**Kick-off: six-wheeled solar desert rover**

An artist is putting a rover into an open desert exhibition. It roams alone on sunlight, reports its position, streams a picture to the gallery over the mobile network, and drives away from people. We build one, this year, with no series to follow.

**Ground**
- At least 0.4 m/s on firm level ground; climbs 10° of loose sand.
- Turns within a 2 m radius.
- 45 mm clear under the body, standing at normal load.
- Wheels follow ground that differs by 30 mm from wheel to wheel.
- Keeps pulling when it rests on two diagonally opposite wheels.
- Survives driving off a 0.2 m ledge.

**Size and load**
- Fits a 750 x 420 x 300 mm travel case in one piece.
- At most 7 kg, plus 0.5 kg of spare load.

**Energy**
- 12.8 V nominal supply, 16 W average draw, 3 hours without sun.
- Refills from the sun in one clear day.

**Senses and people**
- Notices a standing person on any side.
- A bystander can stop it by hand.

**Surroundings**
- 0 to 50 °C, blown sand, strong sun, an occasional shower.

**Must fit**
- The artist's team works with a construction kit: 8 mm hole pitch, 4.8 mm holes, 16 mm friction pins. They want to clip their own parts along the rover's flanks, and visitors should see that it belongs to that kit.

**Service**
- The main battery comes out in the field without removing a deck or a wheel.

**Cost**
- Bought parts, material and outside work within 6,000 euros. Nothing can be spread over later units.

Processes and suppliers are open.

## Design

**Sand, a lost wheel and a ledge**

I size for the limit: 7 kg plus 0.5 kg is 74 N, or 12 N a wheel. Taking 0.2 for rolling in loose sand, a 10° slope needs 74 x (0.20 + 0.17) = 27.4 N of push. That sets the drive. The ledge sets the structure: I estimate 250 N at one damper on landing, still to be tested.

Clearance sets the wheel. An axle housing with its clamping screws reaches 24.5 mm below the axle. A 120 mm tyre would leave 35.5 mm, which fails, so I take 150 x 70 mm model-truck tyres with foam inserts. They leave 50.5 mm.

Skid steering would save the whole steering gear. But to slew, the front and rear wheels scrub sideways: 4 x 12 N x 0.6 x 0.248 m = 7 N m. Over a 294 mm track that takes about 24 N forward on one side and 24 N back on the other, 48 N in all, in every turn. I steer the front wheels instead.

A rocker-bogie would share the load well, but it wants a motor in each wheel: six motors, six drivers, and leads across moving links. With one unit to carry the whole cost, I choose three motors, one per axle, fixed to the frame. Independent wishbones then carry the wheels, and no cable crosses a moving joint.

**Three axles, two of them locked**

Each axle has a 25 mm gearmotor with a 75:1 head and a 20:40 bevel pair, 150:1 in all. At 9000 rpm the wheel turns at 60 rpm: 0.47 m/s. At 0.7 N m continuous per axle, three axles push 3 x 0.7 / 0.075 = 28 N, just above the 27.4 N needed. Brief peaks of 1.6 N m more than double that.

With open differentials everywhere, a rover on two diagonal wheels spins the other four and stops. So the middle and rear axles are locked by one-piece steel spools, and a single loaded wheel can take its axle's full torque, up to 1.6 / 0.075 = 21 N. The price is a wider turn, about 1.5 m in radius by my estimate. The front axle keeps a bevel differential so that it steers freely.

A half shaft must therefore carry 1.6 N m alone. Its 4 mm neck sees 16 x 1600 / (π x 4³) = 127 MPa in shear, and its slit ends bend as well, which calls for 42CrMo4. The universal joints lie on the wishbones' pivot lines, so the shaft hardly plunges. Gears are bought as model-truck spares; cutting my own would eat the budget.

Each wheel runs on two 686 bearings, 9 mm apart, with the tyre's middle 25.5 mm outboard of the inner one. A landing of 150 N at the wheel puts 150 x 25.5 / 9 = 425 N on the outer bearing, close to its static rating. A longer hub would push the wheel outward, but this stays open: a higher landing load needs larger bearings.

A sealed standard servo steers through a sprung saver that yields at 1.5 N m. On a 42 mm arm that is 36 N in the tie rods, or 1.1 N m at the 30 mm knuckle arms. Scrubbing both front tyres at standstill takes about 2 x 12 x 0.6 x 0.035 = 0.5 N m. The arms splay outward so that the inner wheel turns further.

**Springs and the nylon that carries them**

The wishbones are 80 mm long and the damper stands 48 mm out, so the wheel feels 0.59 of the spring. At ride height the springs give 11.6 N, and 14.4 N in front under the sensor box: 0.59 x (4 x 11.6 + 2 x 14.4) = 44 N, or 4.5 kg of sprung body. A threaded collar trims the rest. The 21 mm stroke gives 35 mm at the wheel.

The damper hangs on one leg of the upper wishbone. That leg is solid and 11 mm deep there: 250 N makes 31 MPa in bending. The shock tower's arms bend and twist together; I estimate 43 MPa at 250 N, close to the yield of printed nylon. They are ribbed for that reason, and solid but for their bolt holes, with kit holes only between the cheeks. This is the weakest place in the structure. Heat weakens nylon, so for 50 °C the arms must be deeper or of aluminium, and the leg checked again.

**A frame on the kit's grid**

A folded sheet tub would be stiff, but the team could clip nothing to it without drilling. I build each flank from three layers of 8 mm beams with 4.8 mm holes, joined by the kit's own pins. Friction pins alone would work loose, so 21 aluminium posts run right through, tapped M3 at both ends. They are 2 mm shorter than the stack, so their screws always clamp the beams. Four posts hold each axle case.

One unit cannot pay for a mould, so beams, towers, wishbones, cases and wheels are printed in PA12. Printed holes are not accurate enough for pins, posts or bearings: pin holes are reamed, and bearing seats are machined 0.05 to 0.09 mm tight. Shafts, posts and most damper parts are turned; decks and flat lids are cut by laser.

**Sun, heat and wiring**

Three hours at 16 W is 48 Wh; a 12.8 V, 4 Ah lithium iron phosphate pack holds 51 Wh. Two solar laminates give 19 W. The larger covers the rear deck, a 1 mm sheet on two angle brackets. The front deck carries the sensor box, so it is a bonded aluminium sandwich 5 mm thick.

The battery sits alone in the front case. Computer and modem give off 4.5 W, so they hang under the aluminium lid of the rear case with a heat sink above. A reserve pack in an aluminium tube keeps the controller and position receiver alive when the main pack is flat.

A mast would see people best, but would have to fold for the travel case. I put four infrared sensors in the walls of a low box on the front deck, with a clear acrylic lid over the aerials. A camera and a range sensor sit in pods on the front tower. Leads run between the cases through 16 mm grommets. A red switch at the tail cuts the drives and both packs.

That switch is out of a bystander's safe reach, so a red latching stop button stands on the sensor box's lid, midway between two of its screws. Its contact is closed while the rover runs and holds in a 0.2 W relay that feeds the three motors, so a broken lead stops them too. They take at most 3 x 1.4 = 4.2 A, and the relay carries 5 A. Computer and modem stay on, and the rover still reports its position. When the button is twisted free, the controller waits for the team's command before it drives.

**Putting it together**

The frame is built lying on its right side: right-hand beams, then axle units, towers and cases, then left-hand beams, then posts. Hubs slide in with their half shafts, dampers follow, then wiring, decks and wheels. The battery goes in last: six cover screws, one plug, and the pack comes out and up between the right-hand tyres.

**Check against the brief**

- Speed: met, 0.47 m/s on firm ground against 0.4.
- 10° of sand: to be tested; 28 N against 27.4 N is thin without the peak torque, and the seals' drag comes off it; 0.47 / 0.4 leaves room for a 17% higher gear ratio.
- Turn within 2 m: to be tested; I expect 1.5 m.
- Clearance: to be measured; 50.5 mm standing with the collars trimmed, less a little for the tyres' squash. If that exceeds 50.5 - 45 = 5.5 mm, they need firmer inserts. With the springs fully compressed about 33 mm remains.
- Uneven ground: met, 35 mm of travel against 30.
- Two diagonal wheels: to be tested; the locked rear axle provides the torque if the ground grips. In loose sand it must push 0.20 x 74 = 15 N, above its continuous 9 N, so the motor's heating must be worked out.
- Ledge: to be tested, tower arms and hub bearings first. The fall frees 74 x 0.2 = 15 J and the springs store under 2 J, so the 250 N must be worked out before that.
- Travel case: met, 675 x 364 x 275 mm in 750 x 420 x 300.
- Mass: not yet shown. My budget is 5.5 kg and the pieces add up nearer 6.3 kg, which leaves 7 - 6.3 = 0.7 kg for the larger pack and the radars; it must be weighed with them.
- Spare load: met on level ground, where the springs sink about 2 mm on average and the collars make it up; the sand and ledge figures include it. It must lie flat beside the sensor box or hang on the frame, or it blinds a sensor; behind the box it shades the small laminate.
- Supply and 3 hours: not met near 0 °C or with an aged pack. A new pack in mild weather lasts 51 / 16 = 3.2 h, but 48 of its 51 Wh are needed, so a loss of 6% is already too much, and such cells lose more than that in the cold. It must grow until it still gives 48 Wh when aged and at 0 °C, which adds weight and may deepen the front case.
- Refill in a day: to be tested; parked, 51 Wh is 2.7 h of full output, and dust, heat and the larger pack will stretch that. While it roams at 16 W, only 3 W of the 19 W is left for charging.
- People on any side: not met. The rear sensor stands level with the rear deck, and only its upper part looks over it, so it can see someone upright but not a low object. Such sensors answer only to movement, the rover's own included, and infrared contrast fades when the desert is as warm as skin. Each side also needs a small radar that measures distance, so that a still figure is noticed in any heat. The rear one must see over the deck, their range among rocks has to be tested, and they draw on the 16 W.
- Stop by hand: met by the red button on top. The red switch at the tail would not do: it sits low under the rear deck, close behind the turning tyres. The button's head is 275 - 150 = 125 mm above the tyres, clear of sensors and cells, and takes 20 of the 300 - 255 = 45 mm that the travel case leaves over the lid. A moving rover must be caught first, but it makes 0.47 m/s and a walker about 1.4 m/s. With its drives cut it stays on 10° of sand, where 0.20 for rolling outweighs 0.17 for the slope. On a firm slope rolling takes far less and the dead bridges can't brake, so only the drag of motors and gears holds it there: to be tested, and if it creeps it needs a spring-applied brake.
- Heat, sand and showers: to be tested. Lids have foam seals, axles have shaft seals. Battery and motor temperatures in full sun have yet to be calculated, and the pale nylon needs a UV-resistant lacquer.
- Position and picture: to be tested; the parts are drawn, but mobile coverage on site must be measured. Driving away from people waits for the radars.
- Kit: met; the pitch and holes are the kit's, though the upper rails have only two holes amidships and the holes up the sloping braces stand 9 and 11 mm apart.
- Battery access: met with the 4 Ah pack; the larger one must still pass between the right-hand tyres.
- Cost: not costed; quotes must be summed against 6,000 euros before ordering. Printing without tooling, three motors in place of six, and model-truck gears and tyres serve it.

Two more compromises stay: the tyres stand 35 mm outboard of the kingpins, so stones tug at the steering, and the front wheels steer by about a degree as they rise.

I have yet to draw the radars, the larger pack and the stronger tower arms into the model that follows. The rover isn't released until the radars and those arms are in, and the front case isn't printed until the pack is chosen.

design.py (build123d, millimetres) builds the pieces and their assembly, and ends with product, the parts list, where each made piece names the folder of its shop programs. Its other words: bodies: what moves as one, the first standing still; joins: how the copies of a body hold; joints: a tree, each at 0 in the pose drawn; stops: copies that meet at the end of a range; loops: pins that close a linkage; couples: gears, screws, belts and cables; rolls: how it runs on the floor; springs: their two ends; cables: drawn only; order: each copy with the way it comes from, and how far; show: about six seconds of the product at work; along: threaded on before the wire is fixed; yearly: how many are made in a year; spec: the ratings, loads, sizes and flows of such a product; drives: what moves each axis; tools: tool points with their payload. Part 1 of 4:

FILE: design.py
"""Six-wheeled solar desert rover. +x runs to the rear, -y is the rover's left, the front axle stands at x = 0."""
import math
from collections import defaultdict
from contextlib import contextmanager
from functools import cache

from build123d import *


# ---------------------------------------------------------------- sizes
# Axles
AXLE_PITCH, AXLE_Z, HALF_TRACK = 248, 75, 147
AXLES = {"front": 0, "middle": AXLE_PITCH, "rear": 2 * AXLE_PITCH}
SIDES = {"left": -1, "right": 1}
PHASE = {"front": 0, "middle": 30, "rear": 30}

# Beams and pins of the 8 mm construction system; 7.6 wide for a printable wall
PITCH, BEAM_W, BEAM_T = 8, 7.6, 8
BEAM_R = BEAM_W / 2
PIN_HOLE, PIN_RECESS, PIN_RECESS_DEPTH = 4.8, 6, 1  # the holes that take a pin or post are reamed
PIN_D, PIN_BORE, PIN_L, PIN_LIP, PIN_LIP_AT, PIN_TIP = 4.75, 2.8, 15.9, 5.6, 7.2, 4.4  # the kit's friction pin; no ribs
PIN_COLLAR, PIN_COLLAR_W, PIN_SLIT, PIN_SLIT_ROOT, PIN_LIP_W = 5.7, 1.6, 1.2, 1.2, 3
BRACE_HOLES, BRACE_POCKET = (0, 11, 20, 29, 40), (5.6, 3)  # up the angled beam's slope; width and depth of its waisted pockets

# Frame: three layers of beams a side, and the levels of their holes
INNER, MIDDLE, OUTER = 2 * PITCH, 3 * PITCH, 4 * PITCH
LOW_Z, BOLT_Z, TOP_Z, TOWER_Z, RAIL_Z, SHOCK_Z, CROWN_Z = 55, 95, 143, 167, 175, 183, 191
POST_X, UPRIGHT_X, BRACE_X, CHEEK_X, CROSS_X = 32, 56, 48, 16, 24
END_BAR_Z, RAIL_HOLES = TOP_Z - PITCH, 9 * PITCH
LUG_LEVELS = (103, 135)  # pins of the pale cases
TAIL_LEVELS = (95, 119)  # posts of the switch box
# Posts run through the frame as bolts do: 2 mm shorter than the stack, which may be 1.5 under size, so that their screws never bottom
POST_D, POST_SHORT, POST_TAP = 4.7, 2, 11
POST_SCREW_L = 8.6  # M3 x 10 under its washers; tightened to 0.2 N m, which is 330 N and 11 MPa on the nylon
POST_GRIP = {"Long frame post": 2 * OUTER + BEAM_T, "Frame post": 2 * MIDDLE + BEAM_T, "Rail post": MIDDLE + OUTER + BEAM_T}
SERVO_PINS = (111, 135)
CLIP_PINS, CLIP_EYE_AT, CLIP_EYE, CLIP_T = (127, 135), (52, 150), (16, 20), 4  # eyes that carry the loom
RIB_RISE, RIB_KEEL, RIB_TIP = 2, 2, 1.5  # the tower's cross beam is deeper over the riser's bolts, between its cheeks and at its ends
RISER_PIN_Y = PITCH  # between the cheeks
TOWER_TURN = {"front": -1, "middle": 1, "rear": 1}  # the dampers stand before or behind their axle
M2_CLEAR, M3_CLEAR, M4_CLEAR = 2.3, 3.3, 4.4
PILOT_22, PILOT_29 = 1.7, 2.3  # for tapping screws
LEAD_IN = 0.4

# Bearings: bore, outside, width, outside of the inner ring
HUB_BEARING, AXLE_BEARING, PINION_BEARING = (6, 13, 5, 8.2), (12, 21, 5, 14.9), (10, 19, 5, 12.9)
HUB_SEAT, AXLE_SEAT, PINION_SEAT = HUB_BEARING[1] - 0.08, AXLE_BEARING[1] - 0.09, PINION_BEARING[1] - 0.05
# The shafts' seats are k5, and drawn at the bearing's bore
HUB_SPACER = (6.1, 8, 11.2, 1)  # between the inner rings: bore, noses, the collar that centres it, a nose's length
AXLE_SEAL, SEAL_GRIP, SEAL_LIP = (12, 18, 3), 0.1, 0.3  # a shaft seal at each of the six exits

# Axle case, and bevel gears that are bought as model-truck spares
CASE_HALF, CASE_CAVITY, CASE_CAVITY_Y, CASE_WAIST = 20, 43, 14, 25
CASE_BOSS, CASE_BOSS_Y, CASE_EXIT = 26, 25, 16
CASE_PEG, CASE_PEG_L, CASE_PEG_AT, CASE_SCREW_AT, CASE_SCREW_SEAT = 3, 3, (27, 14.5), (22, 19), 3
MODULE, CROWN_TEETH, PINION_TEETH, BEVEL_FACE = 1, 40, 20, 6
DIFF_MODULE, SIDE_TEETH, SPIDER_TEETH, DIFF_FACE = 0.8, 16, 10, 2.4
BACKLASH = 0.12  # in modules, off each wheel's teeth
CROWN_WEB, CROWN_SCREW_R = (10.5, 13), 11
PINION_SPAN, PINION_BEARING_X, SET_SCREW_X = (15.2, 33), 22, 30.5
GROOVE_PLAY, GROOVE_LIP = 0.2, 17.6  # the pinion's thrust holds its bearing on the groove's far flank; the near lip clears its teeth
SIDE_SPAN, SPIDER_SPAN = (3.3, 6.4), (4.4, 8.6)
MOTOR_X, MOTOR_D, GEARHEAD_L, MOTOR_L, ENCODER_L = 38, 25, 23, 31, 13  # 25 mm gearmotor
MOTOR_BOSS, MOTOR_SHAFT, MOTOR_SHAFT_L, MOTOR_FLAT, MOTOR_HOLES = (7, 2.5), 4, 12, 1.5, 17
MOTOR_PLATE, MOTOR_PLATE_T, PLATE_SCREW_R, PLATE_PLAY = 37, 3, 15.6, 0.05
DIFF_D, DIFF_BORE, DIFF_FLOOR, DIFF_SPLIT, DIFF_SPIGOT, JOURNAL_END, SHOULDER_D = 27, 18, 6.7, 7.7, 1, 20, 14.5
SIDE_SHIM, SPIDER_WASHER, SPIDER_SEATS = (5, 10, 0.2), (3.2, 7, 0.5), (18.4, 11.2, 2, -4)  # the seats: across, width, corner, floor
OUTPUT_D, OUTPUT_FLAT, OUTPUT_TAP, OUTPUT_CLEAR, OUTPUT_BUSH = 5, 2, 6, 5.3, (5, 8, 10)
LOCKED, SPOOL_FLANGE, SPOOL_END_D = ("middle", "rear"), 4, 11.95
BOOT_FROM, BOOT_WALL, BOOT_GRIP, BOOT_HOLE = 8, 1.3, 1.2, 2.6  # a rubber cap over motor and encoder, from the gear head on
MOTOR_RPM, GEAR_RATIO = 9000, 75 * CROWN_TEETH / PINION_TEETH

# Wishbones and universal joints
PIVOT_Y, ARM_L, PIVOT_Z, HINGE_D = 32, 80, 20, 3
HINGE_HEAD, HINGE_GRIP, HINGE_L, E_CLIP = (5, 1), 48.2, 50.5, (2.3, 6, 0.6)  # groove for DIN 6799
KINGPIN_Y = PIVOT_Y + ARM_L
ARM_X, LUG_X, ARM_WEBS, ARM_SHOCK = 20, 15.8, (16, 64), 48
ARM_BELLY = (11, 12)  # the upper legs are this deep, for so far on either side of the damper
RUNNING, DOWEL_PRESS = 3.1, 0.02  # reamed for a 3 mm pin to turn in; a dowel's interference
CUP_D, CUP_BORE, CUP_MOUTH, CUP_FLOOR, JOINT_PIN, JOINT_PIN_HOLE = 12, 8.2, 2.5, 4.5, 2, 2.05
INNER_MOUTH, INNER_FLOOR, CUP_SLOT = 3.5, 5, 2  # the inner joint plunges 1 mm inward, 2.5 outward
BALL_D, NECK_D, NECK_R, NECK_END, NECK_CONE, BALL_TIP = 8, 4, 2.5, 6, 10, 3.5
BARREL_HOLE, BARREL_D, BARREL_L, BARREL_SCREW, BARREL_ACCESS, SLIT_W, SLIT_ROOT = 4, 3.95, 7, 2, 2.5, 2.2, 3
HUB_D, HUB_SPAN, HUB_BEARINGS, HUB_SHOULDER = 19, (6.8, 21), (7, 16), 11.5  # from the kingpin outward
KNUCKLE_Z, KNUCKLE_GAP, KINGPIN_SPAN, KINGPIN_BOSS, KNUCKLE_PLAY = 12, 6.5, (7.7, 17.7), 9, 0.2
C_WEB = ((11.5, LUG_X), (-7, 1))
HEX_AF, HEX_NOSE, HEX_PIN_AT = 14, 8, 25.5  # 14 mm wheel hexagon
WHEEL_AT = HALF_TRACK - KINGPIN_Y
STUB_THREAD, STUB_END = 5, 47.5

# The knuckle arms lead and splay outward: at the servo's limit the inner wheel turns 25 degrees, the outer under 22
STEER_ARM, ACKERMANN, FORK_GAP, FORK_T, FORK_W, FORK_ROOT = 30, 22, 8, 3, 8, (-8.5, 16.5)
STEER_LOCK, OUTER_LOCK, LOCK_PAD = 27, 23, 6  # the inner knuckle's pad meets its C hub
SERVO_Z, SERVO_FACE, SERVO_BODY, SERVO_OFFSET = 117, PITCH - POST_X, (40, 20, 38), 10  # standard servo
SERVO_TAB, SERVO_TAB_AT, SERVO_HOLES, SERVO_RELIEF, SERVO_SPLINE = (54, 2.5), 8, (48, 10), (4, 4.6, 6), (5.9, 5)
DISC_D, DISC_SPAN, DISC_HOLES, DISC_TAP, SAVER_HUB, SAVER_WEB = 20, (1.5, 12.5), 14, 6, (10, 9.3), 7  # servo saver
HORN_L, HORN_T, HORN_BALLS, HORN_WAIST, SERVO_RANGE = SERVO_Z - AXLE_Z, 4, 5.5, 10, 18
LINK_BALL, LINK_NECK, LINK_RING, LINK_SHANK, LINK_THREAD = 6.5, 4.4, (10, 3.4), (6.5, 7.5, 17), 8
HORN_X = SERVO_FACE - DISC_SPAN[1]
INNER_BALL_X = HORN_X - HORN_T - FORK_GAP / 2
TIE_D, TIE_L, TIE_THREAD = 4, 108, 9

# Dampers, measured along their axis from the top eye
SHOCK_Y, STROKE = 64, 10.5
SHOCK_L = math.hypot(PIVOT_Y + ARM_SHOCK - SHOCK_Y, SHOCK_Z - AXLE_Z - PIVOT_Z)
EYE_W, EYE_HOLE, SLEEVE_D, SLEEVE_L = 6, 4.6, 4.5, 6.3
SLEEVE_FLANGE = (8, 0.8)  # spreads the screw's load on the nylon
SHOCK_X = ARM_X - BEAM_T / 2 - SLEEVE_FLANGE[1] - SLEEVE_L / 2
CAP_D, CAP_HEAD, CAP_TOP, CAP_SPAN, CAP_RIBS = 16, 11, -5.5, (6.5, 18), (10, 12.5, 15)
CAP_THREAD, CAP_THREAD_SPAN, CAP_FLOOR, CAP_SEAL = 12, (10.5, 16), 8, 12.2  # M12 x 1
BODY_D, BODY_LOW_D, BODY_NOSE, BODY_END, COLLAR_SPAN, BODY_RELIEF = 13.5, 12, (9, 58), 62, (37, 42), 10.6
BODY_SHOULDER, COLLAR_PITCH = 35, 1  # the collar runs on M12 x 1, and trims the ride height
BORE_D, BORE_FLOOR, SEAL_D, SEAL_FLOOR, GUIDE_END = 9, 54, 5.4, 60, 58
ROD_D, PISTON_T, PISTON_PORT, PISTON_PORT_R, ROD_TIP = 3, 2.5, 1, 3.1, 81.5
GUIDE_TOP, BUMP_RING = BORE_FLOOR - 1, (7, 2)
PISTON_AT = GUIDE_TOP - STROKE
SEAT_TOP, SEAT_SPAN, SEAT_SPIGOT, FOOT_D, FOOT_END = BODY_END + STROKE + BUMP_RING[1], (78, 80), 12.4, 9, 94
SPRING_D, SPRING_FREE, COIL, FRONT_COIL = 15.5, 48, (1.3, 9), (1.4, 10)  # wire and coils: 11.6 N at mid stroke, 14.4 N in front
SPRING_FITTED = SEAT_SPAN[0] - COLLAR_SPAN[1]
BARREL_NUT, NUT_FLATS = (12, 13), (10, 5)
POD_D, POD_L, POD_BORE, POD_WALL, POD_UNIT, POD_LEAD = 18, 23, 14, 2, 16, (4.5, 11)
POD_SLIT, POD_GRIP, TIE_AT, TIE_BAND, TIE_TAIL = 3.4, 0.06, 16, (2.5, 1), 8

# Wheels and tyres, measured from the tyre's middle plane
TYRE_R, TYRE_HALF, CARCASS_R, SHOULDER, TYRE_WALL = 75, 35, 71, (69.5, 27), 2
SIDEWALL_R, SIDEWALL_RIBS = 61, (56,)
LUG_COUNT, LUG_ARC, LUG_TAPER = 36, 5, 0.5
LUG_ROWS = ((-3.5, 3.5, 0), (7.5, 14, 0.5), (17.5, 23.5, 0))  # from, to, stagger; mirrored
SHOULDER_LUG = ((68.5, 26.5), (73.3, 27), (72.3, 32), (67.5, 32.4), (65.5, 31))
FOAM_R, FOAM_BORE, FOAM_HALF = 68.5, 93, 20
RIM_R, RIM_BORE, LIP_R, LIP_T, INNER_LIP_R = 47, 45.4, 53, 3, 50
RIM_VENT = 2  # lets the tyre breathe
RING_STUDS, RING_STUD_R, RING_STUD_D = 24, 49.5, 3
SPOKES, SPOKE_W, SPOKE_T, SPOKE_IN, SPOKE_OUT, SPOKE_CHANNEL = 6, 15, 6, (19, 19), (46, 29), (8, 1.2)
BOSS_R, BOSS_FACE, WELL_R, WELL_FLOOR_R, WHEEL_WEB, HEX_DEPTH = 22, 20, 13.5, 10, 5, 6

# Decks
FRONT_DECK, FRONT_DECK_HALF, FRONT_DECK_Z, FRONT_DECK_T, DECK_CLIP = (-74, 256), 95, 205, 5, (34, 38)
REAR_DECK, REAR_DECK_HALF, REAR_DECK_Z, REAR_DECK_T = (215, 600), 125, 231, 1
DECK_SKIN, DECK_RIB, DECK_PAD, CROSS_RIBS = 0.5, 4, 4, (0, 66, 135, 204)  # inside the front deck
LAMINATE_T, FRONT_LAMINATE, LAMINATE_EDGE = 2.5, ((128, 212), (-86, 86)), 1  # tops of the decks
BEARER_HALF, BRACKET, BRACKET_T, RISER_Z, RISER_Y, STUD_Y = 68, 25, 1.5, 215, 24, (-100, 0, 100)
EAR_Y, EAR_AT = BEARER_HALF - BEAM_T / 2, (-14, -1)  # a beam end with a pin in it stands out from the bearer, above each front damper
RISER_X = CROSS_X + BEAM_T
BRACKET_X = RISER_X + BEAM_T / 2
STUD_X = BRACKET_X + 14
FRONT_LEAD, REAR_LEAD, BOX_LEAD = (CROSS_RIBS[3], -78), (566, -78), (CROSS_RIBS[1], 0)  # cable holes in the decks
LEAD_BOSS, LEAD_HOLE, LOOM_HOLE = (8, 7), 9, 21
PANEL_NOSE, PANEL_PLUG, PANEL_ELBOW = (5.5, 6), (9, 16), (9, 5, 14)  # M8 plugs; the angled one: height, its lead's level and reach

# Boxes: length, width, height
WALL, BOSS_D, BOSS_L, BOX_R = 2, 7, 14, 2
FOAM_SEAL, LID_GAP, LID_STOP, WEEP = 1.5, 1, 4.8, 2  # foam under each lid, free and squeezed; collars set the gap
SENSOR_BOX, SENSOR_BOX_X, SENSOR_LID_T, LID_TABS, TAB_PLAY = (138, 70, 39), 50, 5, (35, 26), 0.3
SEAM, FINGER = (0.6, 0.4), (3, 10)  # seams of the box's finger joints: width and depth; a finger's length and height
LID_LEDGE, LID_MID_SCREWS, LID_COUNTERBORE = 5, (44, 57), (4.5, 2)
STOP_AT, STOP_THREAD, STOP_THREAD_L, STOP_HOLE, STOP_DEPTH, STOP_NUT = (-22, 0), 16, 14, 16.3, 22, (19, 3)  # stop button on the lid, M16 x 1
STOP_HEAD = ((20, 3), (14, 9), (28, 20))  # diameter and top of its flange, neck and head
BOX_SCREWS = [(x, y) for x, half in ((-SENSOR_BOX_X, INNER), (BOX_LEAD[0] - SENSOR_BOX_X, 21)) for y in (half, -half)]
DOME_D, DOME_Z, DOME_BASE, PIR_BOARD, PIR_HOLES = 23, 22, 3, (32, 24, 1.2), 28.5  # HC-SR501 motion sensor
PIR_HEADER, PIR_PLUG = (8, 2.5), (7.6, 2.5, 14)  # its three pins at 2.54 pitch, and their socket housing
PALE_CASE, PALE_CASE_Z, PLATE_T = (128, 88, 54), 89, 1.5  # both have aluminium lids
BATTERY_BAY, BAY_SCREW_X = (128, 57, 85.5), 44  # the front case opens to the right, between the tyres
BATTERY, BATTERY_AT, BATTERY_PAD, BAY_PLAY = (108, 72, 27), (0, 3.5, 8), (72, 20, 4), 0.3
FUSE_HOLDER, FUSE_SPOTS, FUSE_LEAD_Z = (13, 28, 12.5), ((-40, -2), (-25.5, -2)), 7.5  # in-line holders on top of the pack
PACK_PLUG, PACK_NOSE, PACK_SOCKET_L, POLE_PITCH = (14, 10, 14), (11.6, 7.6, 8), 22, 4.2  # six poles in two rows
PACK_PLUG_AT, BULKHEAD_AT = (-2, 29, 43), 12  # where plug and socket meet, just inside the opening
CONTROL_SCREW_AT, HEAT_SINK, SINK_FINS = 14, (100, 68, 10), 10  # the lid's screws stand clear of rails and cream box
MODULE_BOARD, MODULE_HOLES, MODULE_Y, USB_X = (65, 30, 1.4), (58, 23), 16, 29
STANDOFF, CHIP, GAP_PAD = (4.2, 5), (-4, 2.5), (15, 1.2)
USB_NOSE, USB_PLUG, USB_OUTLET, SERIAL_X, LID_LIFT = (6.8, 1.8, 5), (10, 5, 11), (4.5, 9, 6), 12, 14  # angled plugs
CREAM_BOX, CREAM_BOX_AT, CREAM_LUG = (88, 48, 25), (324, -60, 170), 52
SWITCH_BOX, SWITCH_BOX_AT, ROCKER_CUT, ROCKER_Y, ROCKER_L = (64, 40, 29), 5, (19, 22), 12, 21  # at the tail
GUARD_POCKET, GUARD_H = (22.4, 25.4), 9  # a rim round each rocker stands 3 mm beyond it
CHARGER, CHARGER_X, CHARGER_HOLES, CHARGER_BOSS = (46, 32, 1.6), -13, (40, 26), 6
GPS_BOARD, GPS_X, GPS_HOLES, AERIAL_Z = (26, 36, 1.6), 39, (20, 30), 20
BOARD_T, DRIVE_BOARD, DRIVE_BOARD_Y, DRIVE_HOLES, DRIVE_BOSS = 1.6, (104, 64), -3, (96, 56), 8
SENSOR_BOARD, SENSOR_BOARD_X, SENSOR_HOLES, SMALL_BOSS = (54, 36), -20, (47, 29), 5
END_PORT_Z, FLOOR_PORT = 42, (10, 32)
CREAM_VENT, CREAM_FLOOR_PORT, CREAM_END_PORTS = (-22, -14), (26, -14), ((-8, 10), (8, 10))
PORT_D, LOOM_PORT_D = 8, 16  # holes for grommets: plugs pass the large ones, bare ends the small
TUBE_D, TUBE_BORE, TUBE_SPAN, TUBE_Y, TUBE_SPIGOT, TUBE_BANDS = 28, 24, (48, 184), -58, (26, 8), (39, 93)
TUBE_CAP_L, TUBE_LUG, TUBE_PACK = 19, 16, (23.6, 151)
TUBE_PAD, TUBE_PAD_GAP = (14, 26, 3), 2  # a foam ring in each cap seals the tube's end and holds the pack

# ---------------------------------------------------------------- features that many pieces share
CUT = Mode.SUBTRACT
EX, EY, EZ = Vector(1, 0, 0), Vector(0, 1, 0), Vector(0, 0, 1)
ON_FLOOR = (Align.CENTER, Align.CENTER, Align.MIN)


def across(axis, level):
    """The plane square to an axis; it keeps the other two coordinates in the order x, y, z."""
    return {"x": Plane((level, 0, 0), EY, EX), "y": Plane((0, level, 0), EX, -EY), "z": Plane((0, 0, level), EX, EZ)}[axis]


def both(size):
    return -size, size


def steps(first, last):
    """Hole positions along a beam."""
    return range(first, last + 1, PITCH)


def corners(length, width, x=0, y=0):
    return [(x + i * length / 2, y + k * width / 2) for i, k in ((-1, -1), (1, 1), (-1, 1), (1, -1))]


def circle_of(radius, count, start=0):
    return [(radius * math.cos(a), radius * math.sin(a)) for a in (math.radians(start + 360 * k / count) for k in range(count))]


def block(xs, ys, zs, mode=Mode.ADD):
    with Locations(tuple((a + b) / 2 for a, b in (xs, ys, zs))):
        Box(*(abs(b - a) for a, b in (xs, ys, zs)), mode=mode)


def rods(axis, d, span, spots=((0, 0),), mode=Mode.ADD):
    with Locations(across(axis, sum(span) / 2)), Locations(*spots):
        Cylinder(d / 2, abs(span[1] - span[0]), mode=mode)


def holes(axis, d, span, spots=((0, 0),)):
    rods(axis, d, span, spots, CUT)


def seats(axis, d, span, spots=((0, 0),), lead=LEAD_IN):
    """Bores with a lead-in at the second end of their span."""
    holes(axis, d, span, spots)
    way = math.copysign(1, span[1] - span[0])
    radii = (d / 2, d / 2 + lead)[:: 1 if (way > 0) != (axis == "y") else -1]
    with Locations(across(axis, span[1] - way * lead / 2)), Locations(*spots):
        Cone(*radii, lead, mode=CUT)


def outline(points, plane=Plane.XZ):
    """A face through points; a third number is the radius of the arc that leads to that point."""
    with BuildSketch(plane) as sketch:
        with BuildLine():
            for a, b in zip(points, [*points[1:], points[0]]):
                if math.dist(a[:2], b[:2]) > 1e-6:
                    RadiusArc(a[:2], b[:2], b[2]) if len(b) > 2 else Line(a[:2], b[:2])
        make_face()
    return sketch.sketch


def turned(contour):
    """The half section of a solid piece from its outer contour of (radius, z)."""
    return outline([(0, contour[0][1]), *contour, (0, contour[-1][1])])


def ends(contour, c=0.3):
    """The contour with a chamfer at each end."""
    (r0, z0), (r1, z1) = contour[0], contour[-1]
    return [(r0 - c, z0), (r0, z0 + c), *contour[1:-1], (r1, z1 - c), (r1 - c, z1)]


def stepped(start, *lands):
    """A contour from its first z and a (diameter, last z) for each land."""
    tops = [start, *(z for _, z in lands)]
    return [(d / 2, z) for (d, top), low in zip(lands, tops) for z in (low, top)]


def slot(plane, a, b, width):
    with BuildSketch(plane) as sketch:
        with Locations(((a[0] + b[0]) / 2, (a[1] + b[1]) / 2)):
            SlotCenterToCenter(math.dist(a, b), width, rotation=math.degrees(math.atan2(b[1] - a[1], b[0] - a[0])))
    return sketch.sketch


def panel(plane, length, width, radius, at=(0, 0)):
    with BuildSketch(plane) as sketch:
        with Locations(at):
            RectangleRounded(length, width, radius)
    return sketch.sketch


def hexagon(z, flats):
    with BuildSketch(across("z", z)) as sketch:
        RegularPolygon(flats / 2, 6, major_radius=False)
    return sketch.sketch


def bar(axis, level, a, b, thick=BEAM_T, width=BEAM_W):
    """A round-ended bar of beam section between two hole centres."""
    extrude(slot(across(axis, level), a, b, width), thick / 2, both=True)


def pin_holes(axis, level, spots):
    """Beam holes, recessed at both faces for a pin's collar and lip."""
    holes(axis, PIN_HOLE, (level - BEAM_T / 2, level + BEAM_T / 2), spots)
    for way in both(1):
        holes(axis, PIN_RECESS, (level + way * (BEAM_T / 2 - PIN_RECESS_DEPTH), level + way * BEAM_T / 2), spots)


def lid_screws(size):
    return corners(size[0] - BOSS_D - WALL, size[1] - BOSS_D - WALL)


def open_box(size, screws, boss_length=BOSS_L, pilot=PILOT_29):
    """Floor, walls, and a boss for each of the lid's screws, with a collar that sets the seal's squeeze."""
    length, width, height = size
    extrude(panel(Plane.XY, length, width, BOX_R), height)
    block(both(length / 2 - WALL), both(width / 2 - WALL), (WALL, height), CUT)
    for at in screws:
        spans = [(v - math.copysign(BOSS_D / 2, v), math.copysign(side / 2 - 1, v)) if side / 2 - abs(v) < BOSS_D else (v - BOSS_D / 2, v + BOSS_D / 2) for v, side in zip(at, size)]
        block(*spans, (height - boss_length, height))
    lid_stops(height, screws, pilot)


def lid_stops(height, screws, pilot):
    rods("z", LID_STOP, (height, height + LID_GAP), screws)
    seats("z", pilot, (height - 10, height + LID_GAP), screws, 0.3)


def bosses(spots, floor, height, d=5, pilot=PILOT_22, into_floor=1):
    rods("z", d, (floor, floor + height), spots)
    holes("z", pilot, (floor - into_floor, floor + height), spots)


def pitch_cone(module, teeth, mate):
    """Angle and length of a bevel gear's pitch cone, and a function that gives (radius, z) at a height over it."""
    angle = math.atan2(teeth, mate)
    length = module * teeth / 2 / math.sin(angle)
    return angle, length, lambda up, k=1: (k * (length * math.sin(angle) + up * math.cos(angle)), k * (length * math.cos(angle) - up * math.sin(angle)))


def tooth_gap(module, teeth, mate, k):
    """One gap between 20 degree involute teeth on the back cone, scaled by k toward the apex."""
    angle, length, place = pitch_cone(module, teeth, mate)
    pitch_r, pressure = length * math.tan(angle), math.radians(20)
    base, involute = pitch_r * math.cos(pressure), lambda a: math.tan(a) - a
    half = lambda r: module * (math.pi / 4 + BACKLASH / 2) / pitch_r + involute(math.acos(min(base / r, 1))) - involute(pressure)
    root, tip = pitch_r - 1.25 * module, pitch_r + 1.1 * module
    flank = [Vector(r * math.cos(half(r)) - pitch_r, r * math.sin(half(r))) * k for r in (max(base, root + 0.2 * module), pitch_r, tip)]
    foot = Vector((root - pitch_r) * k, flank[0].Y)
    other = lambda p: Vector(p.X, -p.Y)
    with BuildSketch(Plane((place(0, k)[0], 0, place(0, k)[1]), (math.cos(angle), 0, -math.sin(angle)), (math.sin(angle), 0, math.cos(angle)))) as sketch:
        with BuildLine():
            Polyline(other(flank[0]), other(foot), foot, flank[0])
            ThreePointArc(*flank)
            Polyline(flank[2], flank[2] + Vector(module * k / 2, 0), other(flank[2]) + Vector(module * k / 2, 0), other(flank[2]))
            ThreePointArc(*map(other, flank[::-1]))
        make_face()
    return sketch.sketch


def cut_teeth(module, teeth, mate, face):
    inner = 1 - face / pitch_cone(module, teeth, mate)[1]
    gap = loft([tooth_gap(module, teeth, mate, k) for k in (inner - 0.1, 1.1)], ruled=True, mode=Mode.PRIVATE)
    add([gap.rotate(Axis.Z, 360 * k / teeth) for k in range(teeth)], mode=CUT)


def toothed_rim(module, teeth, mate, face):
    """A bevel blank's contour from the inner root over the tips to the outer root."""
    _, length, place = pitch_cone(module, teeth, mate)
    inner = 1 - face / length
    return [place(-1.4 * module, inner), place(module, inner), place(module), place(-1.4 * module)]


# ---------------------------------------------------------------- frame
def beam_holes(length, within=math.inf):
    return [(x, 0) for x in steps(0, length) if min(x, length - x) <= within]


UPRIGHT_HOLES, TOP_BEAM_HOLES, SHORT_BEAM_HOLES = beam_holes(TOP_Z - LOW_Z), beam_holes(2 * UPRIGHT_X), beam_holes(UPRIGHT_X - POST_X)
LOWER_RAIL_HOLES, UPPER_RAIL_HOLES = beam_holes(AXLE_PITCH - 2 * POST_X), beam_holes(AXLE_PITCH - 2 * PITCH, RAIL_HOLES)
RAIL_POST_HOLES = [(AXLE_PITCH / 2 - PITCH + x, 0) for x in both(PITCH / 2)]  # for the cream box's post, either way round
BRACE_SLOPE = Vector(BRACE_X - CHEEK_X, TOWER_Z - TOP_Z).normalized()
ANGLED_BEAM_HOLES = [*((BRACE_SLOPE.X * u, BRACE_SLOPE.Y * u) for u in BRACE_HOLES), (BRACE_X - PITCH, TOWER_Z - TOP_Z)]


def straight_beam(spots):
    with BuildPart() as beam:
        bar("z", 0, spots[0], spots[-1])
        pin_holes("z", 0, spots)
    return beam.part


@cache
def make_upright():
    return straight_beam(UPRIGHT_HOLES)


@cache
def make_top_beam():
    return straight_beam(TOP_BEAM_HOLES)


@cache
def make_lower_rail():
    return straight_beam(LOWER_RAIL_HOLES)


@cache
def make_upper_rail():
    with BuildPart() as rail:
        add(straight_beam(UPPER_RAIL_HOLES))
        bar("z", 0, *RAIL_POST_HOLES, width=BEAM_W + 2)
        holes("z", PIN_HOLE, both(BEAM_T / 2), RAIL_POST_HOLES)
    return rail.part


@cache
def make_short_beam():
    return straight_beam(SHORT_BEAM_HOLES)


def waisted_pocket(z, a, b):
    """What lies between the walls of two holes."""
    with BuildSketch(across("z", z)) as sketch:
        with Locations(((a[0] + b[0]) / 2, (a[1] + b[1]) / 2)):
            Rectangle(math.dist(a, b) - BEAM_R, BRACE_POCKET[0], rotation=math.degrees(math.atan2(b[1] - a[1], b[0] - a[0])))
        with Locations(a, b):
            Circle(BEAM_R + 0.4, mode=CUT)
    return sketch.sketch


@cache
def make_angled_beam():
    """Five pitches up a 3-4-5 slope, with a waisted pocket at each end of it, then one pitch level."""
    foot, second, _, fourth, knee, head = ANGLED_BEAM_HOLES
    with BuildPart() as beam:
        bar("z", 0, foot, knee)
        bar("z", 0, knee, head)
        pin_holes("z", 0, ANGLED_BEAM_HOLES)
        for way in both(1):
            for pair in ((foot, second), (fourth, knee)):
                extrude(waisted_pocket(way * BEAM_T / 2, *pair), -way * BRACE_POCKET[1], mode=CUT)
    return beam.part


@cache
def make_frame_pin():
    """A collar in the middle, and at each end two fingers with a lip."""
    with BuildPart() as pin:
        for way in both(1):
            revolve(turned([(PIN_LIP / 2, way * PIN_LIP_AT), (PIN_TIP / 2, way * PIN_L / 2)]), Axis.Z)
        block(both(PIN_LIP), both(PIN_LIP_W / 2), both(PIN_L), Mode.INTERSECT)
        revolve(turned(ends(stepped(-PIN_L / 2, (PIN_D, PIN_L / 2)))), Axis.Z)
        rods("z", PIN_COLLAR, both(PIN_COLLAR_W / 2))
        holes("z", PIN_BORE, both(PIN_L / 2))
        for way in both(1):
            block(both(PIN_SLIT / 2), both(PIN_LIP), (way * PIN_SLIT_ROOT, way * PIN_L), CUT)
    return pin.part


def post_contour(name):
    return ends(stepped(0, (POST_D, POST_GRIP[name] - POST_SHORT)))


def frame_post(name):
    """Tapped M3 at both ends"""
    length = POST_GRIP[name] - POST_SHORT
    with BuildPart() as post:
        revolve(turned(post_contour(name)), Axis.Z)
        for end, way in ((0, 1), (length, -1)):
            holes("z", 3, (end, end + way * POST_TAP))
            holes("z", 2.5, (end, end + way * (POST_TAP + 2)))
    return post.part


@cache
def make_long_frame_post():
    return frame_post("Long frame post")


@cache
def make_frame_post():
    return frame_post("Frame post")


@cache
def make_rail_post():
    return frame_post("Rail post")


@cache
def make_shock_tower():
    """Two perforated cheeks and the cross beam that carries the dampers; z = 0 is the dampers' top eye.
    The beam is perforated between the cheeks."""
    low, high = TOWER_Z - SHOCK_Z, CROWN_Z - SHOCK_Z
    inside, eye_span = INNER - BEAM_T / 2, (ARM_X - BEAM_T / 2, CROSS_X + BEAM_T / 2)
    with BuildPart() as tower:
        for y in both(INNER):
            extrude(panel(across("y", y), 2 * CHEEK_X + BEAM_W, high - low + BEAM_W, BEAM_R, (0, (low + high) / 2)), BEAM_T / 2, both=True)
            block((CHEEK_X, CROSS_X - BEAM_T / 2), (y - BEAM_T / 2, y + BEAM_T / 2), (-BEAM_R - RIB_KEEL, high + BEAM_R))
            pin_holes("y", y, [(x, z) for x in steps(-CHEEK_X, CHEEK_X) for z in steps(low, high) if x or z < 0])
        rib = [(inside, -BEAM_R - RIB_KEEL), (inside + BEAM_T, -BEAM_R), (SHOCK_Y, -BEAM_R),
               (SHOCK_Y, BEAM_R + RIB_TIP), (RISER_Y, high + BEAM_R + RIB_RISE), (inside, high + BEAM_R)]
        extrude(outline([*rib, *((-y, z) for y, z in rib[::-1])], across("x", CROSS_X)), BEAM_T / 2, both=True)
        holes("x", M4_CLEAR, (CROSS_X - BEAM_T / 2, CROSS_X + BEAM_T / 2), [(y, high) for y in both(RISER_Y)])
        pin_holes("x", CROSS_X, [(y, 0) for y in steps(-RISER_PIN_Y, RISER_PIN_Y)])
        eyes = [(y, 0) for y in both(SHOCK_Y)]
        for y, z in eyes:
            bar("x", sum(eye_span) / 2, (y, z), (y, z + RIB_TIP), eye_span[1] - eye_span[0])
        holes("x", M3_CLEAR, (0, CROSS_X + BEAM_T), eyes)
        seats("z", PILOT_29, (-BEAM_R, high + BEAM_R), [(0, y) for y in both(INNER)])
    return tower.part


@cache
def make_end_frame():
    """Keeps the end uprights apart, with a perforated post between two tubes."""
    height = END_BAR_Z - LOW_Z
    with BuildPart() as frame:
        bar("y", 0, (0, 0), (0, height))
        pin_holes("y", 0, [(0, z) for z in steps(PITCH, height - PITCH)])
        rods("y", BEAM_W + 0.2, both(CASE_HALF), [(0, 0), (0, height)])
        holes("y", PIN_HOLE, both(CASE_HALF), [(0, 0), (0, height)])
    return frame.part


@cache
def make_rail_spacer():
    """Stands between the upper rails, on a post that holds the silver tube or the cream box"""
    with BuildPart() as spacer:
        rods("z", BEAM_W + 0.2, both(CASE_HALF))
        holes("z", PIN_HOLE, both(CASE_HALF))
    return spacer.part


@cache
def make_loom_clip():
    """An eye on a foot that is pinned to a post; z = 0 is the lower pin"""
    top, centre = TOP_Z - CLIP_PINS[0], (CLIP_EYE_AT[0] - OUTER, CLIP_EYE_AT[1] - CLIP_PINS[0])
    with BuildPart() as clip:
        bar("y", 0, (0, 0), (0, top))
        bar("x", 0, (0, top), centre, CLIP_T, BEAM_W - 1)
        rods("x", CLIP_EYE[1], both(CLIP_T / 2), [centre])
        for way in both(1):
            seats("x", CLIP_EYE[0], (0, way * CLIP_T / 2), [centre], 0.6)
        pin_holes("y", 0, [(0, z - CLIP_PINS[0]) for z in CLIP_PINS])
    return clip.part


@cache
def make_deck_bearer():
    height = FRONT_DECK_Z - CROWN_Z - BEAM_R
    with BuildPart() as bearer:
        extrude(panel(Plane.XY, BEAM_T, 2 * BEARER_HALF, 1), height)
        for y in both(EAR_Y):
            bar("y", y, EAR_AT, (0, height / 2))
            pin_holes("y", y, [EAR_AT])
        for y in both(1):  # pockets
            block(both(BEAM_T / 2 - 1.6), (y * (INNER + 5), y * (BEARER_HALF - 3)), (1.6, height), CUT)
        holes("z", M3_CLEAR, (0, height), [(0, y) for y in both(INNER)])
    return bearer.part


@cache
def make_deck_riser():
    """A rectangular beam frame, seven holes by five."""
    height = RISER_Z - SHOCK_Z
    bolts = [(y, z) for y in both(RISER_Y) for z in (CROWN_Z - SHOCK_Z, height)]
    with BuildPart() as riser:
        extrude(panel(across("x", 0), 2 * RISER_Y + BEAM_W, height + BEAM_W, BEAM_R, (0, height / 2)), BEAM_T / 2, both=True)
        extrude(panel(across("x", 0), 2 * RISER_Y - BEAM_W, height - BEAM_W, 1, (0, height / 2)), BEAM_T / 2, both=True, mode=CUT)
        pin_holes("x", 0, [(y, z) for y in steps(-RISER_Y, RISER_Y) for z in steps(0, height) if (abs(y) == RISER_Y or z in (0, height)) and (y, z) not in bolts])
        holes("x", M4_CLEAR, both(BEAM_T / 2), bolts)
    return riser.part


# ---------------------------------------------------------------- axles
CASE_BOLTS = corners(2 * POST_X, 2 * PIVOT_Z)
PIVOTS = [(PIVOT_Y, z) for z in both(PIVOT_Z)]
CROWN_SCREWS = circle_of(CROWN_SCREW_R, 4, 45)
CASE_SCREWS = [(x, CASE_SCREW_AT[1]) for x in both(CASE_SCREW_AT[0])]
PLATE_SCREWS, PLATE_X, CASE_END = circle_of(PLATE_SCREW_R, 4, 45), MOTOR_X - MOTOR_PLATE_T, POST_X + BEAM_R


@cache
def make_axle_case_half():
    """Both halves are this piece: a peg meets a socket, and a screw its pilot hole, when one is turned over.
    The parting face, the seats of both bearings, of the seal and of the motor plate are machined, and set the bevel mesh."""
    ring, (peg_x, peg_z) = (PINION_BEARING_X - GROOVE_PLAY, PINION_BEARING_X + PINION_BEARING[2]), CASE_PEG_AT
    with BuildPart() as half:
        extrude(panel(across("y", CASE_HALF / 2), 2 * POST_X + BEAM_W, 2 * PIVOT_Z + BEAM_W, BEAM_R), CASE_HALF / 2, both=True)
        extrude(panel(across("y", 0), 2 * BEAM_T + 2 * BEAM_R, 2 * (PIVOT_Z - 6), 3, (-CASE_WAIST - BEAM_T - BEAM_R, 0)), CASE_HALF, both=True, mode=CUT)
        rods("y", CASE_BOSS, (CASE_HALF, CASE_BOSS_Y))
        for y, z in PIVOTS:  # lugs for the wishbones
            bar("x", 0, (CASE_HALF - BEAM_R, z), (y, z), 2 * LUG_X)
        for way in both(1):
            seats("x", RUNNING, (0, way * LUG_X), PIVOTS)
        holes("y", CASE_CAVITY, (0, CASE_CAVITY_Y))
        seats("y", AXLE_SEAT, (CASE_CAVITY_Y + AXLE_BEARING[2], CASE_CAVITY_Y))
        holes("y", CASE_EXIT, (0, CASE_BOSS_Y))
        seats("y", AXLE_SEAL[1] - SEAL_GRIP, (CASE_BOSS_Y - AXLE_SEAL[2], CASE_BOSS_Y), lead=0.3)
        holes("x", MODULE * PINION_TEETH + 4, (10, PINION_BEARING_X - 1))
        holes("x", GROOVE_LIP, (10, ring[0]))
        holes("x", PINION_SEAT, ring)
        holes("x", PINION_BEARING[1] - 3, (ring[1], PLATE_X))
        holes("x", MOTOR_HOLES + 7, (ring[1] + 3, PLATE_X))
        holes("x", MOTOR_PLATE, (PLATE_X, CASE_END))
        seats("x", PILOT_29, (PLATE_X - 8, PLATE_X), PLATE_SCREWS)
        holes("y", PIN_HOLE, (0, CASE_HALF), CASE_BOLTS)
        with Locations(across("y", 0)), Locations(CASE_PEG_AT):
            add(revolve(turned([(CASE_PEG / 2, 0), (CASE_PEG / 2, CASE_PEG_L - 0.5), (CASE_PEG / 2 - 0.5, CASE_PEG_L)]), Axis.Z, mode=Mode.PRIVATE))
        seats("y", CASE_PEG + 0.2, (CASE_PEG_L + 1, 0), [(peg_x, -peg_z)])
        holes("y", M3_CLEAR, (0, CASE_HALF), CASE_SCREWS)
        seats("y", BOSS_D - 0.8, (CASE_SCREW_SEAT, CASE_HALF), CASE_SCREWS)
        seats("y", PILOT_29, (8, 0), [(x, -z) for x, z in CASE_SCREWS])
    return half.part


@cache
def make_motor_plate():
    """Its rim centres it in the case, and its bore centres the motor."""
    with BuildPart() as plate:
        revolve(turned(PLATE_RIM), Axis.Z)
        holes("z", MOTOR_BOSS[0] + 0.02, (0, MOTOR_PLATE_T))
        holes("z", M3_CLEAR, (0, MOTOR_PLATE_T), [(x, 0) for x in both(MOTOR_HOLES / 2)] + PLATE_SCREWS)
    return plate.part


@cache
def make_gearmotor():
    """Gear head, motor and encoder cap behind the mounting face."""
    with BuildPart() as motor:
        rods("z", MOTOR_D, (-GEARHEAD_L, 0))
        rods("z", MOTOR_D - 0.6, (-GEARHEAD_L - MOTOR_L, -GEARHEAD_L))
        rods("z", MOTOR_D, (-GEARHEAD_L - MOTOR_L - ENCODER_L, -GEARHEAD_L - MOTOR_L))
        rods("z", MOTOR_BOSS[0], (0, MOTOR_BOSS[1]))
        holes("z", MOTOR_SHAFT + 0.06, (-8, MOTOR_BOSS[1]))
        holes("z", 3, (-6, 0), [(x, 0) for x in both(MOTOR_HOLES / 2)])
    return motor.part


@cache
def make_gearmotor_shaft():
    with BuildPart() as shaft:
        rods("z", MOTOR_SHAFT, (-7.9, MOTOR_SHAFT_L))
        block((MOTOR_FLAT, MOTOR_SHAFT), both(MOTOR_SHAFT), (MOTOR_BOSS[1] + 1, MOTOR_SHAFT_L), CUT)
    return shaft.part


MOTOR_LENGTH = GEARHEAD_L + MOTOR_L + ENCODER_L


@cache
def make_motor_boot():
    """Stretched over motor and encoder; its end is pierced for the lead."""
    with BuildPart() as boot:
        revolve(turned(ends(stepped(-MOTOR_LENGTH - BOOT_WALL, (MOTOR_D - BOOT_GRIP + 2 * BOOT_WALL, -BOOT_FROM)))), Axis.Z)
        holes("z", MOTOR_D - BOOT_GRIP, (-MOTOR_LENGTH, 0))
        holes("z", BOOT_HOLE, (-MOTOR_LENGTH - BOOT_WALL, 0))
    return boot.part


@cache
def make_axle_seal():
    """A radial shaft seal; its lip leans toward the gears, at z = 0."""
    shaft, outside, width = AXLE_SEAL
    r, lip, rim = shaft / 2, (shaft - SEAL_LIP) / 2, outside / 2
    with BuildPart() as seal:
        revolve(outline([(rim, 0), (rim, width), (r + 0.3, width), (r + 0.3, 1.6), (lip, 0.6), (r + 0.6, 0.3), (r + 1.1, width - 1), (rim - 1, width - 1), (rim - 1, 0)]), Axis.Z)
    return seal.part


@cache
def make_pinion():
    rim, hub = toothed_rim(MODULE, PINION_TEETH, CROWN_TEETH, BEVEL_FACE), PINION_BEARING[0] / 2
    back = PINION_BEARING_X - 1
    with BuildPart() as gear:
        revolve(turned([*rim, (rim[-1][0] - 0.7, back), (hub + 1.2, back), (hub + 1.2, PINION_BEARING_X), (hub, PINION_BEARING_X), (hub, PINION_SPAN[1] - 0.3), (hub - 0.3, PINION_SPAN[1])]), Axis.Z)
        cut_teeth(MODULE, PINION_TEETH, CROWN_TEETH, BEVEL_FACE)
        seats("z", MOTOR_SHAFT, (0, PINION_SPAN[1]), lead=0.3)
        holes("x", 3, (0, hub), [(0, SET_SCREW_X)])
    return gear.part


@cache
def make_crown_wheel():
    rim, (front, back) = toothed_rim(MODULE, CROWN_TEETH, PINION_TEETH, BEVEL_FACE), CROWN_WEB
    with BuildPart() as gear:
        revolve(turned([(rim[0][0], front), *rim, (rim[-1][0] - 0.8, back), (SHOULDER_D / 2, back), (SHOULDER_D / 2, CASE_CAVITY_Y)]), Axis.Z)
        cut_teeth(MODULE, CROWN_TEETH, PINION_TEETH, BEVEL_FACE)
        seats("z", AXLE_BEARING[0], (CASE_CAVITY_Y, front), lead=0.5)
        seats("z", 2.7, (front, back), CROWN_SCREWS, lead=1.45)
    return gear.part


@cache
def make_side_gear():
    rim = toothed_rim(DIFF_MODULE, SIDE_TEETH, SPIDER_TEETH, DIFF_FACE)
    with BuildPart() as gear:
        revolve(turned([*rim, (rim[-1][0] - 0.8, SIDE_SPAN[1])]), Axis.Z)
        cut_teeth(DIFF_MODULE, SIDE_TEETH, SPIDER_TEETH, DIFF_FACE)
        holes("z", OUTPUT_D, (0, SIDE_SPAN[1]))
        block((OUTPUT_FLAT, OUTPUT_D / 2 + 0.2), both(1.6), (rim[0][1], SIDE_SPAN[1]))
    return gear.part


@cache
def make_spider_gear():
    rim = toothed_rim(DIFF_MODULE, SPIDER_TEETH, SIDE_TEETH, DIFF_FACE)
    with BuildPart() as gear:
        revolve(turned([*rim, (rim[-1][0] - 0.2, SPIDER_SPAN[1])]), Axis.Z)
        cut_teeth(DIFF_MODULE, SPIDER_TEETH, SIDE_TEETH, DIFF_FACE)
        holes("z", HINGE_D + 0.05, (0, DIFF_BORE))
    return gear.part


CUP_END = PIVOT_Y + INNER_MOUTH
PLATE_RIM = ends(stepped(0, (MOTOR_PLATE - PLATE_PLAY, MOTOR_PLATE_T)), 0.2)

DIFF_CUP = ends(stepped(-JOURNAL_END, (CUP_D, -CASE_CAVITY_Y), (SHOULDER_D, -CROWN_WEB[0]), (DIFF_D, DIFF_SPLIT)))
DIFF_LID = ends(stepped(DIFF_SPLIT - DIFF_SPIGOT, (DIFF_BORE - 0.04, DIFF_SPLIT), (DIFF_D, CROWN_WEB[0]), (CUP_D, JOURNAL_END)))
OUTPUT_CUP = ends(stepped(SIDE_SPAN[0], (OUTPUT_D - 0.04, JOURNAL_END + 0.3), (CUP_D, CUP_END)))
SPOOL = ends([(SPOOL_END_D / 2, -CUP_END), (SPOOL_END_D / 2, -JOURNAL_END - 0.5),
              *stepped(-JOURNAL_END, (CUP_D, -CASE_CAVITY_Y), (SHOULDER_D, CROWN_WEB[0] - SPOOL_FLANGE), (DIFF_D, CROWN_WEB[0]), (CUP_D, JOURNAL_END)),
              (SPOOL_END_D / 2, JOURNAL_END + 0.5), (SPOOL_END_D / 2, CUP_END)])  # the bearings slip over its ends, and are pressed on beyond
DIFF_TAP, BUSH_AT = 8, JOURNAL_END - OUTPUT_BUSH[2]


def journal_bores(way):
    """The seat of an output's bronze bush, and the way for its stem."""
    holes("z", OUTPUT_CLEAR, (0, way * JOURNAL_END))
    seats("z", OUTPUT_BUSH[1], (way * BUSH_AT, way * JOURNAL_END), lead=0.3)


@cache
def make_differential_cup():
    """Two flats in its bore are the seats of the spiders' washers."""
    length, width, corner, floor = SPIDER_SEATS
    with BuildPart() as cup:
        revolve(turned(DIFF_CUP), Axis.Z)
        seats("z", DIFF_BORE, (-DIFF_FLOOR, DIFF_SPLIT), lead=0.3)
        extrude(panel(across("z", floor), length, width, corner), DIFF_SPLIT - floor, mode=CUT)
        journal_bores(-1)
        holes("x", HINGE_D - DOWEL_PRESS, both(DIFF_D))
        holes("z", 2.5, (DIFF_SPLIT - DIFF_TAP, DIFF_SPLIT), CROWN_SCREWS)
        holes("z", 2.05, (DIFF_SPLIT - DIFF_TAP - 1.5, DIFF_SPLIT), CROWN_SCREWS)
    return cup.part


@cache
def make_differential_lid():
    with BuildPart() as lid:
        revolve(turned(DIFF_LID), Axis.Z)
        journal_bores(1)
        holes("z", 2.7, (DIFF_SPLIT, CROWN_WEB[0]), CROWN_SCREWS)
    return lid.part


@cache
def make_output_cup():
    """The hollow of an inner joint, with an open slot in which its cross pin plunges."""
    with BuildPart() as cup:
        revolve(turned(OUTPUT_CUP), Axis.Z)
        seats("z", CUP_BORE, (PIVOT_Y - INNER_FLOOR, CUP_END), lead=0.3)
        block(both(CUP_D), both(SLIT_W / 2), (PIVOT_Y - CUP_SLOT, CUP_END), CUT)
        block((OUTPUT_FLAT, OUTPUT_D), both(OUTPUT_D), (0, SIDE_SPAN[1]), CUT)
        holes("z", 2.5, (0, SIDE_SPAN[0] + OUTPUT_TAP))  # for the screw that keeps the side gear on
        holes("z", 2.05, (0, SIDE_SPAN[0] + OUTPUT_TAP + 1.5))
    return cup.part


@cache
def make_spool():
    """A locked axle: a tube with a flange for the crown wheel, and the slots of an inner joint at each end."""
    with BuildPart() as spool:
        revolve(turned(SPOOL), Axis.Z)
        for way in both(1):
            seats("z", CUP_BORE, (0, way * CUP_END), lead=0.3)
            block(both(CUP_D), both(SLIT_W / 2), (way * (PIVOT_Y - CUP_SLOT), way * CUP_END), CUT)
        holes("z", 2.5, (CROWN_WEB[0] - SPOOL_FLANGE, CROWN_WEB[0]), CROWN_SCREWS)
    return spool.part


# ---------------------------------------------------------------- half shafts and hubs
COVE_Z = math.sqrt((BALL_D / 2 + NECK_R) ** 2 - (NECK_D / 2 + NECK_R) ** 2)
BALL_END = [(math.sqrt(BALL_D ** 2 / 4 - BALL_TIP ** 2), -BALL_TIP), (BALL_D / 2, 0, -BALL_D / 2),
            (*(v * BALL_D / (BALL_D + 2 * NECK_R) for v in (NECK_D / 2 + NECK_R, COVE_Z)), -BALL_D / 2),
            (NECK_D / 2, COVE_Z, NECK_R), (NECK_D / 2, NECK_END), (BALL_D / 2, NECK_CONE)]
STUB_RELIEF = (3.8, WHEEL_AT + 1.5)
STUB_AXLE = ends(stepped(-CUP_MOUTH, (CUP_D, HUB_BEARINGS[0] - 0.8), (HEX_NOSE, HUB_BEARINGS[0]), (HUB_BEARING[0], WHEEL_AT - 0.5), STUB_RELIEF, (STUB_THREAD, STUB_END)), 0.5)
JOINT_BARREL = ends(stepped(-BARREL_L / 2, (BARREL_D, BARREL_L / 2)))
HEX_SPAN = (HUB_SPAN[1] + 0.1, HUB_SPAN[1] + 1, WHEEL_AT)
SPACER_L = HUB_BEARINGS[1] - HUB_BEARINGS[0] - HUB_BEARING[2]
SPACER = stepped(0, (HUB_SPACER[1], HUB_SPACER[3]), (HUB_SPACER[2], SPACER_L - HUB_SPACER[3]), (HUB_SPACER[1], SPACER_L))


@cache
def make_half_shaft():
    """A ball at each end, bored for the barrel and slit for the cross pin; z = 0 is the inner ball's centre."""
    with BuildPart() as shaft:
        revolve(turned([*BALL_END, (BALL_D / 2, ARM_L / 2)]), Axis.Z)
        holes("y", BARREL_HOLE, both(BALL_D))
        block(both(BALL_D), both(SLIT_W / 2), (-BALL_D, SLIT_ROOT), CUT)
        mirror(about=across("z", ARM_L / 2))
    return shaft.part


@cache
def make_joint_barrel():
    """A set screw along its axis locks the cross pin."""
    with BuildPart() as barrel:
        revolve(turned(JOINT_BARREL), Axis.Z)
        holes("z", BARREL_SCREW, both(BARREL_L / 2))
        holes("x", JOINT_PIN, both(BARREL_D))
    return barrel.part


@cache
def make_stub_axle():
    with BuildPart() as stub:
        revolve(turned(STUB_AXLE), Axis.Z)
        seats("z", CUP_BORE, (CUP_FLOOR, -CUP_MOUTH), lead=0.3)
        holes("x", JOINT_PIN_HOLE, both(CUP_D))
        holes("y", BARREL_ACCESS, both(CUP_D))
        holes("y", JOINT_PIN_HOLE, both(CUP_D), [(0, HEX_PIN_AT)])
    return stub.part


@cache
def make_hex_hub():
    with BuildPart() as hub:
        extrude(hexagon(HEX_SPAN[1], HEX_AF), HEX_SPAN[2] - HEX_SPAN[1])
        rods("z", HEX_NOSE, HEX_SPAN[:2])
        seats("z", HUB_BEARING[0] + 0.02, (WHEEL_AT, HEX_SPAN[0]), lead=0.3)
        holes("y", JOINT_PIN - DOWEL_PRESS, both(HEX_AF), [(0, HEX_PIN_AT)])
    return hub.part


@cache
def make_hub_spacer():
    """Backs the inboard ring while the stub axle is pressed in against a sleeve on the outboard one."""
    with BuildPart() as spacer:
        revolve(turned(SPACER), Axis.Z)
        seats("z", HUB_SPACER[0], (SPACER_L, 0), lead=0.2)
    return spacer.part


def wishbone_frame():
    """Two legs and two perforated cross webs; y = 0 is the inner pivot."""
    for x in both(ARM_X):
        bar("x", x, (0, 0), (ARM_L, 0))
    for y in ARM_WEBS:
        block(both(ARM_X - BEAM_T / 2), (y - BEAM_R, y + BEAM_R), both(BEAM_R))
    holes("z", PIN_HOLE, both(BEAM_R), [(x, y) for x in steps(-PITCH, PITCH) for y in ARM_WEBS])
    for way in both(1):
        seats("x", HINGE_D, (0, way * (ARM_X + BEAM_T / 2)), [(0, 0), (ARM_L, 0)])


@cache
def make_wishbone():
    """The lower one, with perforated legs."""
    with BuildPart() as arm:
        wishbone_frame()
        for x in both(ARM_X):
            pin_holes("x", x, [(y, 0) for y in steps(PITCH, ARM_L - PITCH) if y not in ARM_WEBS])
    return arm.part


@cache
def make_upper_wishbone():
    """Its legs are solid, and deepest where the damper bears."""
    depth, reach = ARM_BELLY
    back = [(BEAM_R, BEAM_R), (ARM_SHOCK - reach, depth / 2), (ARM_SHOCK + reach, depth / 2), (ARM_L - BEAM_R, BEAM_R)]
    with BuildPart() as arm:
        wishbone_frame()
        for x in both(ARM_X):
            extrude(outline([*back, *((y, -z) for y, z in back[::-1])], across("x", x)), BEAM_T / 2, both=True)
        holes("x", M3_CLEAR, both(ARM_X + BEAM_T), [(ARM_SHOCK, 0)])
    return arm.part


OUTER_PIVOTS = [(0, z) for z in both(PIVOT_Z)]


def hub_bores():
    """Seats of two 686 bearings on either side of a shoulder."""
    inner, outer = HUB_BEARINGS
    seats("y", HUB_SEAT, (inner + HUB_BEARING[2], HUB_SPAN[0]), lead=0.3)
    seats("y", HUB_SEAT, (outer, HUB_SPAN[1]), lead=0.3)
    holes("y", HUB_SHOULDER, HUB_SPAN)


def hinge_bores():
    for way in both(1):
        seats("x", RUNNING, (0, way * LUG_X), OUTER_PIVOTS)


@cache
def make_hub_carrier():
    with BuildPart() as carrier:
        rods("x", BEAM_W, both(LUG_X), OUTER_PIVOTS)
        for way in both(1):
            extrude(outline([(-2.5, way * PIVOT_Z), (2.5, way * (PIVOT_Z + 1)), (HUB_SPAN[1] - 3, way * KNUCKLE_GAP), (HUB_SPAN[0], way * KNUCKLE_GAP)], Plane.YZ), KNUCKLE_GAP - 1, both=True)
        rods("y", HUB_D, HUB_SPAN)
        hub_bores()
        hinge_bores()
    return carrier.part


@cache
def make_c_hub():
    with BuildPart() as hub:
        rods("x", BEAM_W, both(LUG_X), OUTER_PIVOTS)
        for way in both(1):
            span = (way * (KNUCKLE_Z + KNUCKLE_PLAY), way * PIVOT_Z)
            rods("z", KINGPIN_BOSS + 1, span)
            block((0, LUG_X), (C_WEB[1][0], 3), span)
        block(*C_WEB, both(PIVOT_Z - BEAM_R))
        holes("z", RUNNING, both(PIVOT_Z + BEAM_R))
        hinge_bores()
    return hub.part


@cache
def make_knuckle():
    """Hub barrel, two kingpin bosses, a lock stop, and a fork for the tie rod's ball; it fits either side turned over.
    Each kingpin lies trapped between its boss's floor and a hinge pin."""
    ball, stop = (-STEER_ARM, ACKERMANN), [tuple(Vector(x - 1, C_WEB[1][1]).rotate(Axis.Z, STEER_LOCK))[:2] for x in C_WEB[0]]
    with BuildPart() as knuckle:
        rods("y", HUB_D, HUB_SPAN)
        for way in both(1):
            bar("z", way * (KNUCKLE_GAP + KNUCKLE_Z) / 2, (0, 0), (0, HUB_BEARINGS[1] - 2), KNUCKLE_Z - KNUCKLE_GAP, KINGPIN_BOSS)
            seats("z", HINGE_D, (way * KINGPIN_SPAN[0], way * KNUCKLE_Z), lead=0.3)
        holes("z", HINGE_D - 1, both(KNUCKLE_Z))
        extrude(outline([*stop, *((HUB_D / 2 - 1.5, y) for y in (HUB_BEARINGS[1], HUB_SPAN[0]))], Plane.XY), LOCK_PAD / 2, both=True)
        bar("z", 0, ball, FORK_ROOT, FORK_GAP + 2 * FORK_T, FORK_W)
        holes("z", 2 * LINK_RING[0], both(FORK_GAP / 2), [ball])
        holes("z", M3_CLEAR, both(KNUCKLE_Z), [ball])
        hub_bores()
    return knuckle.part
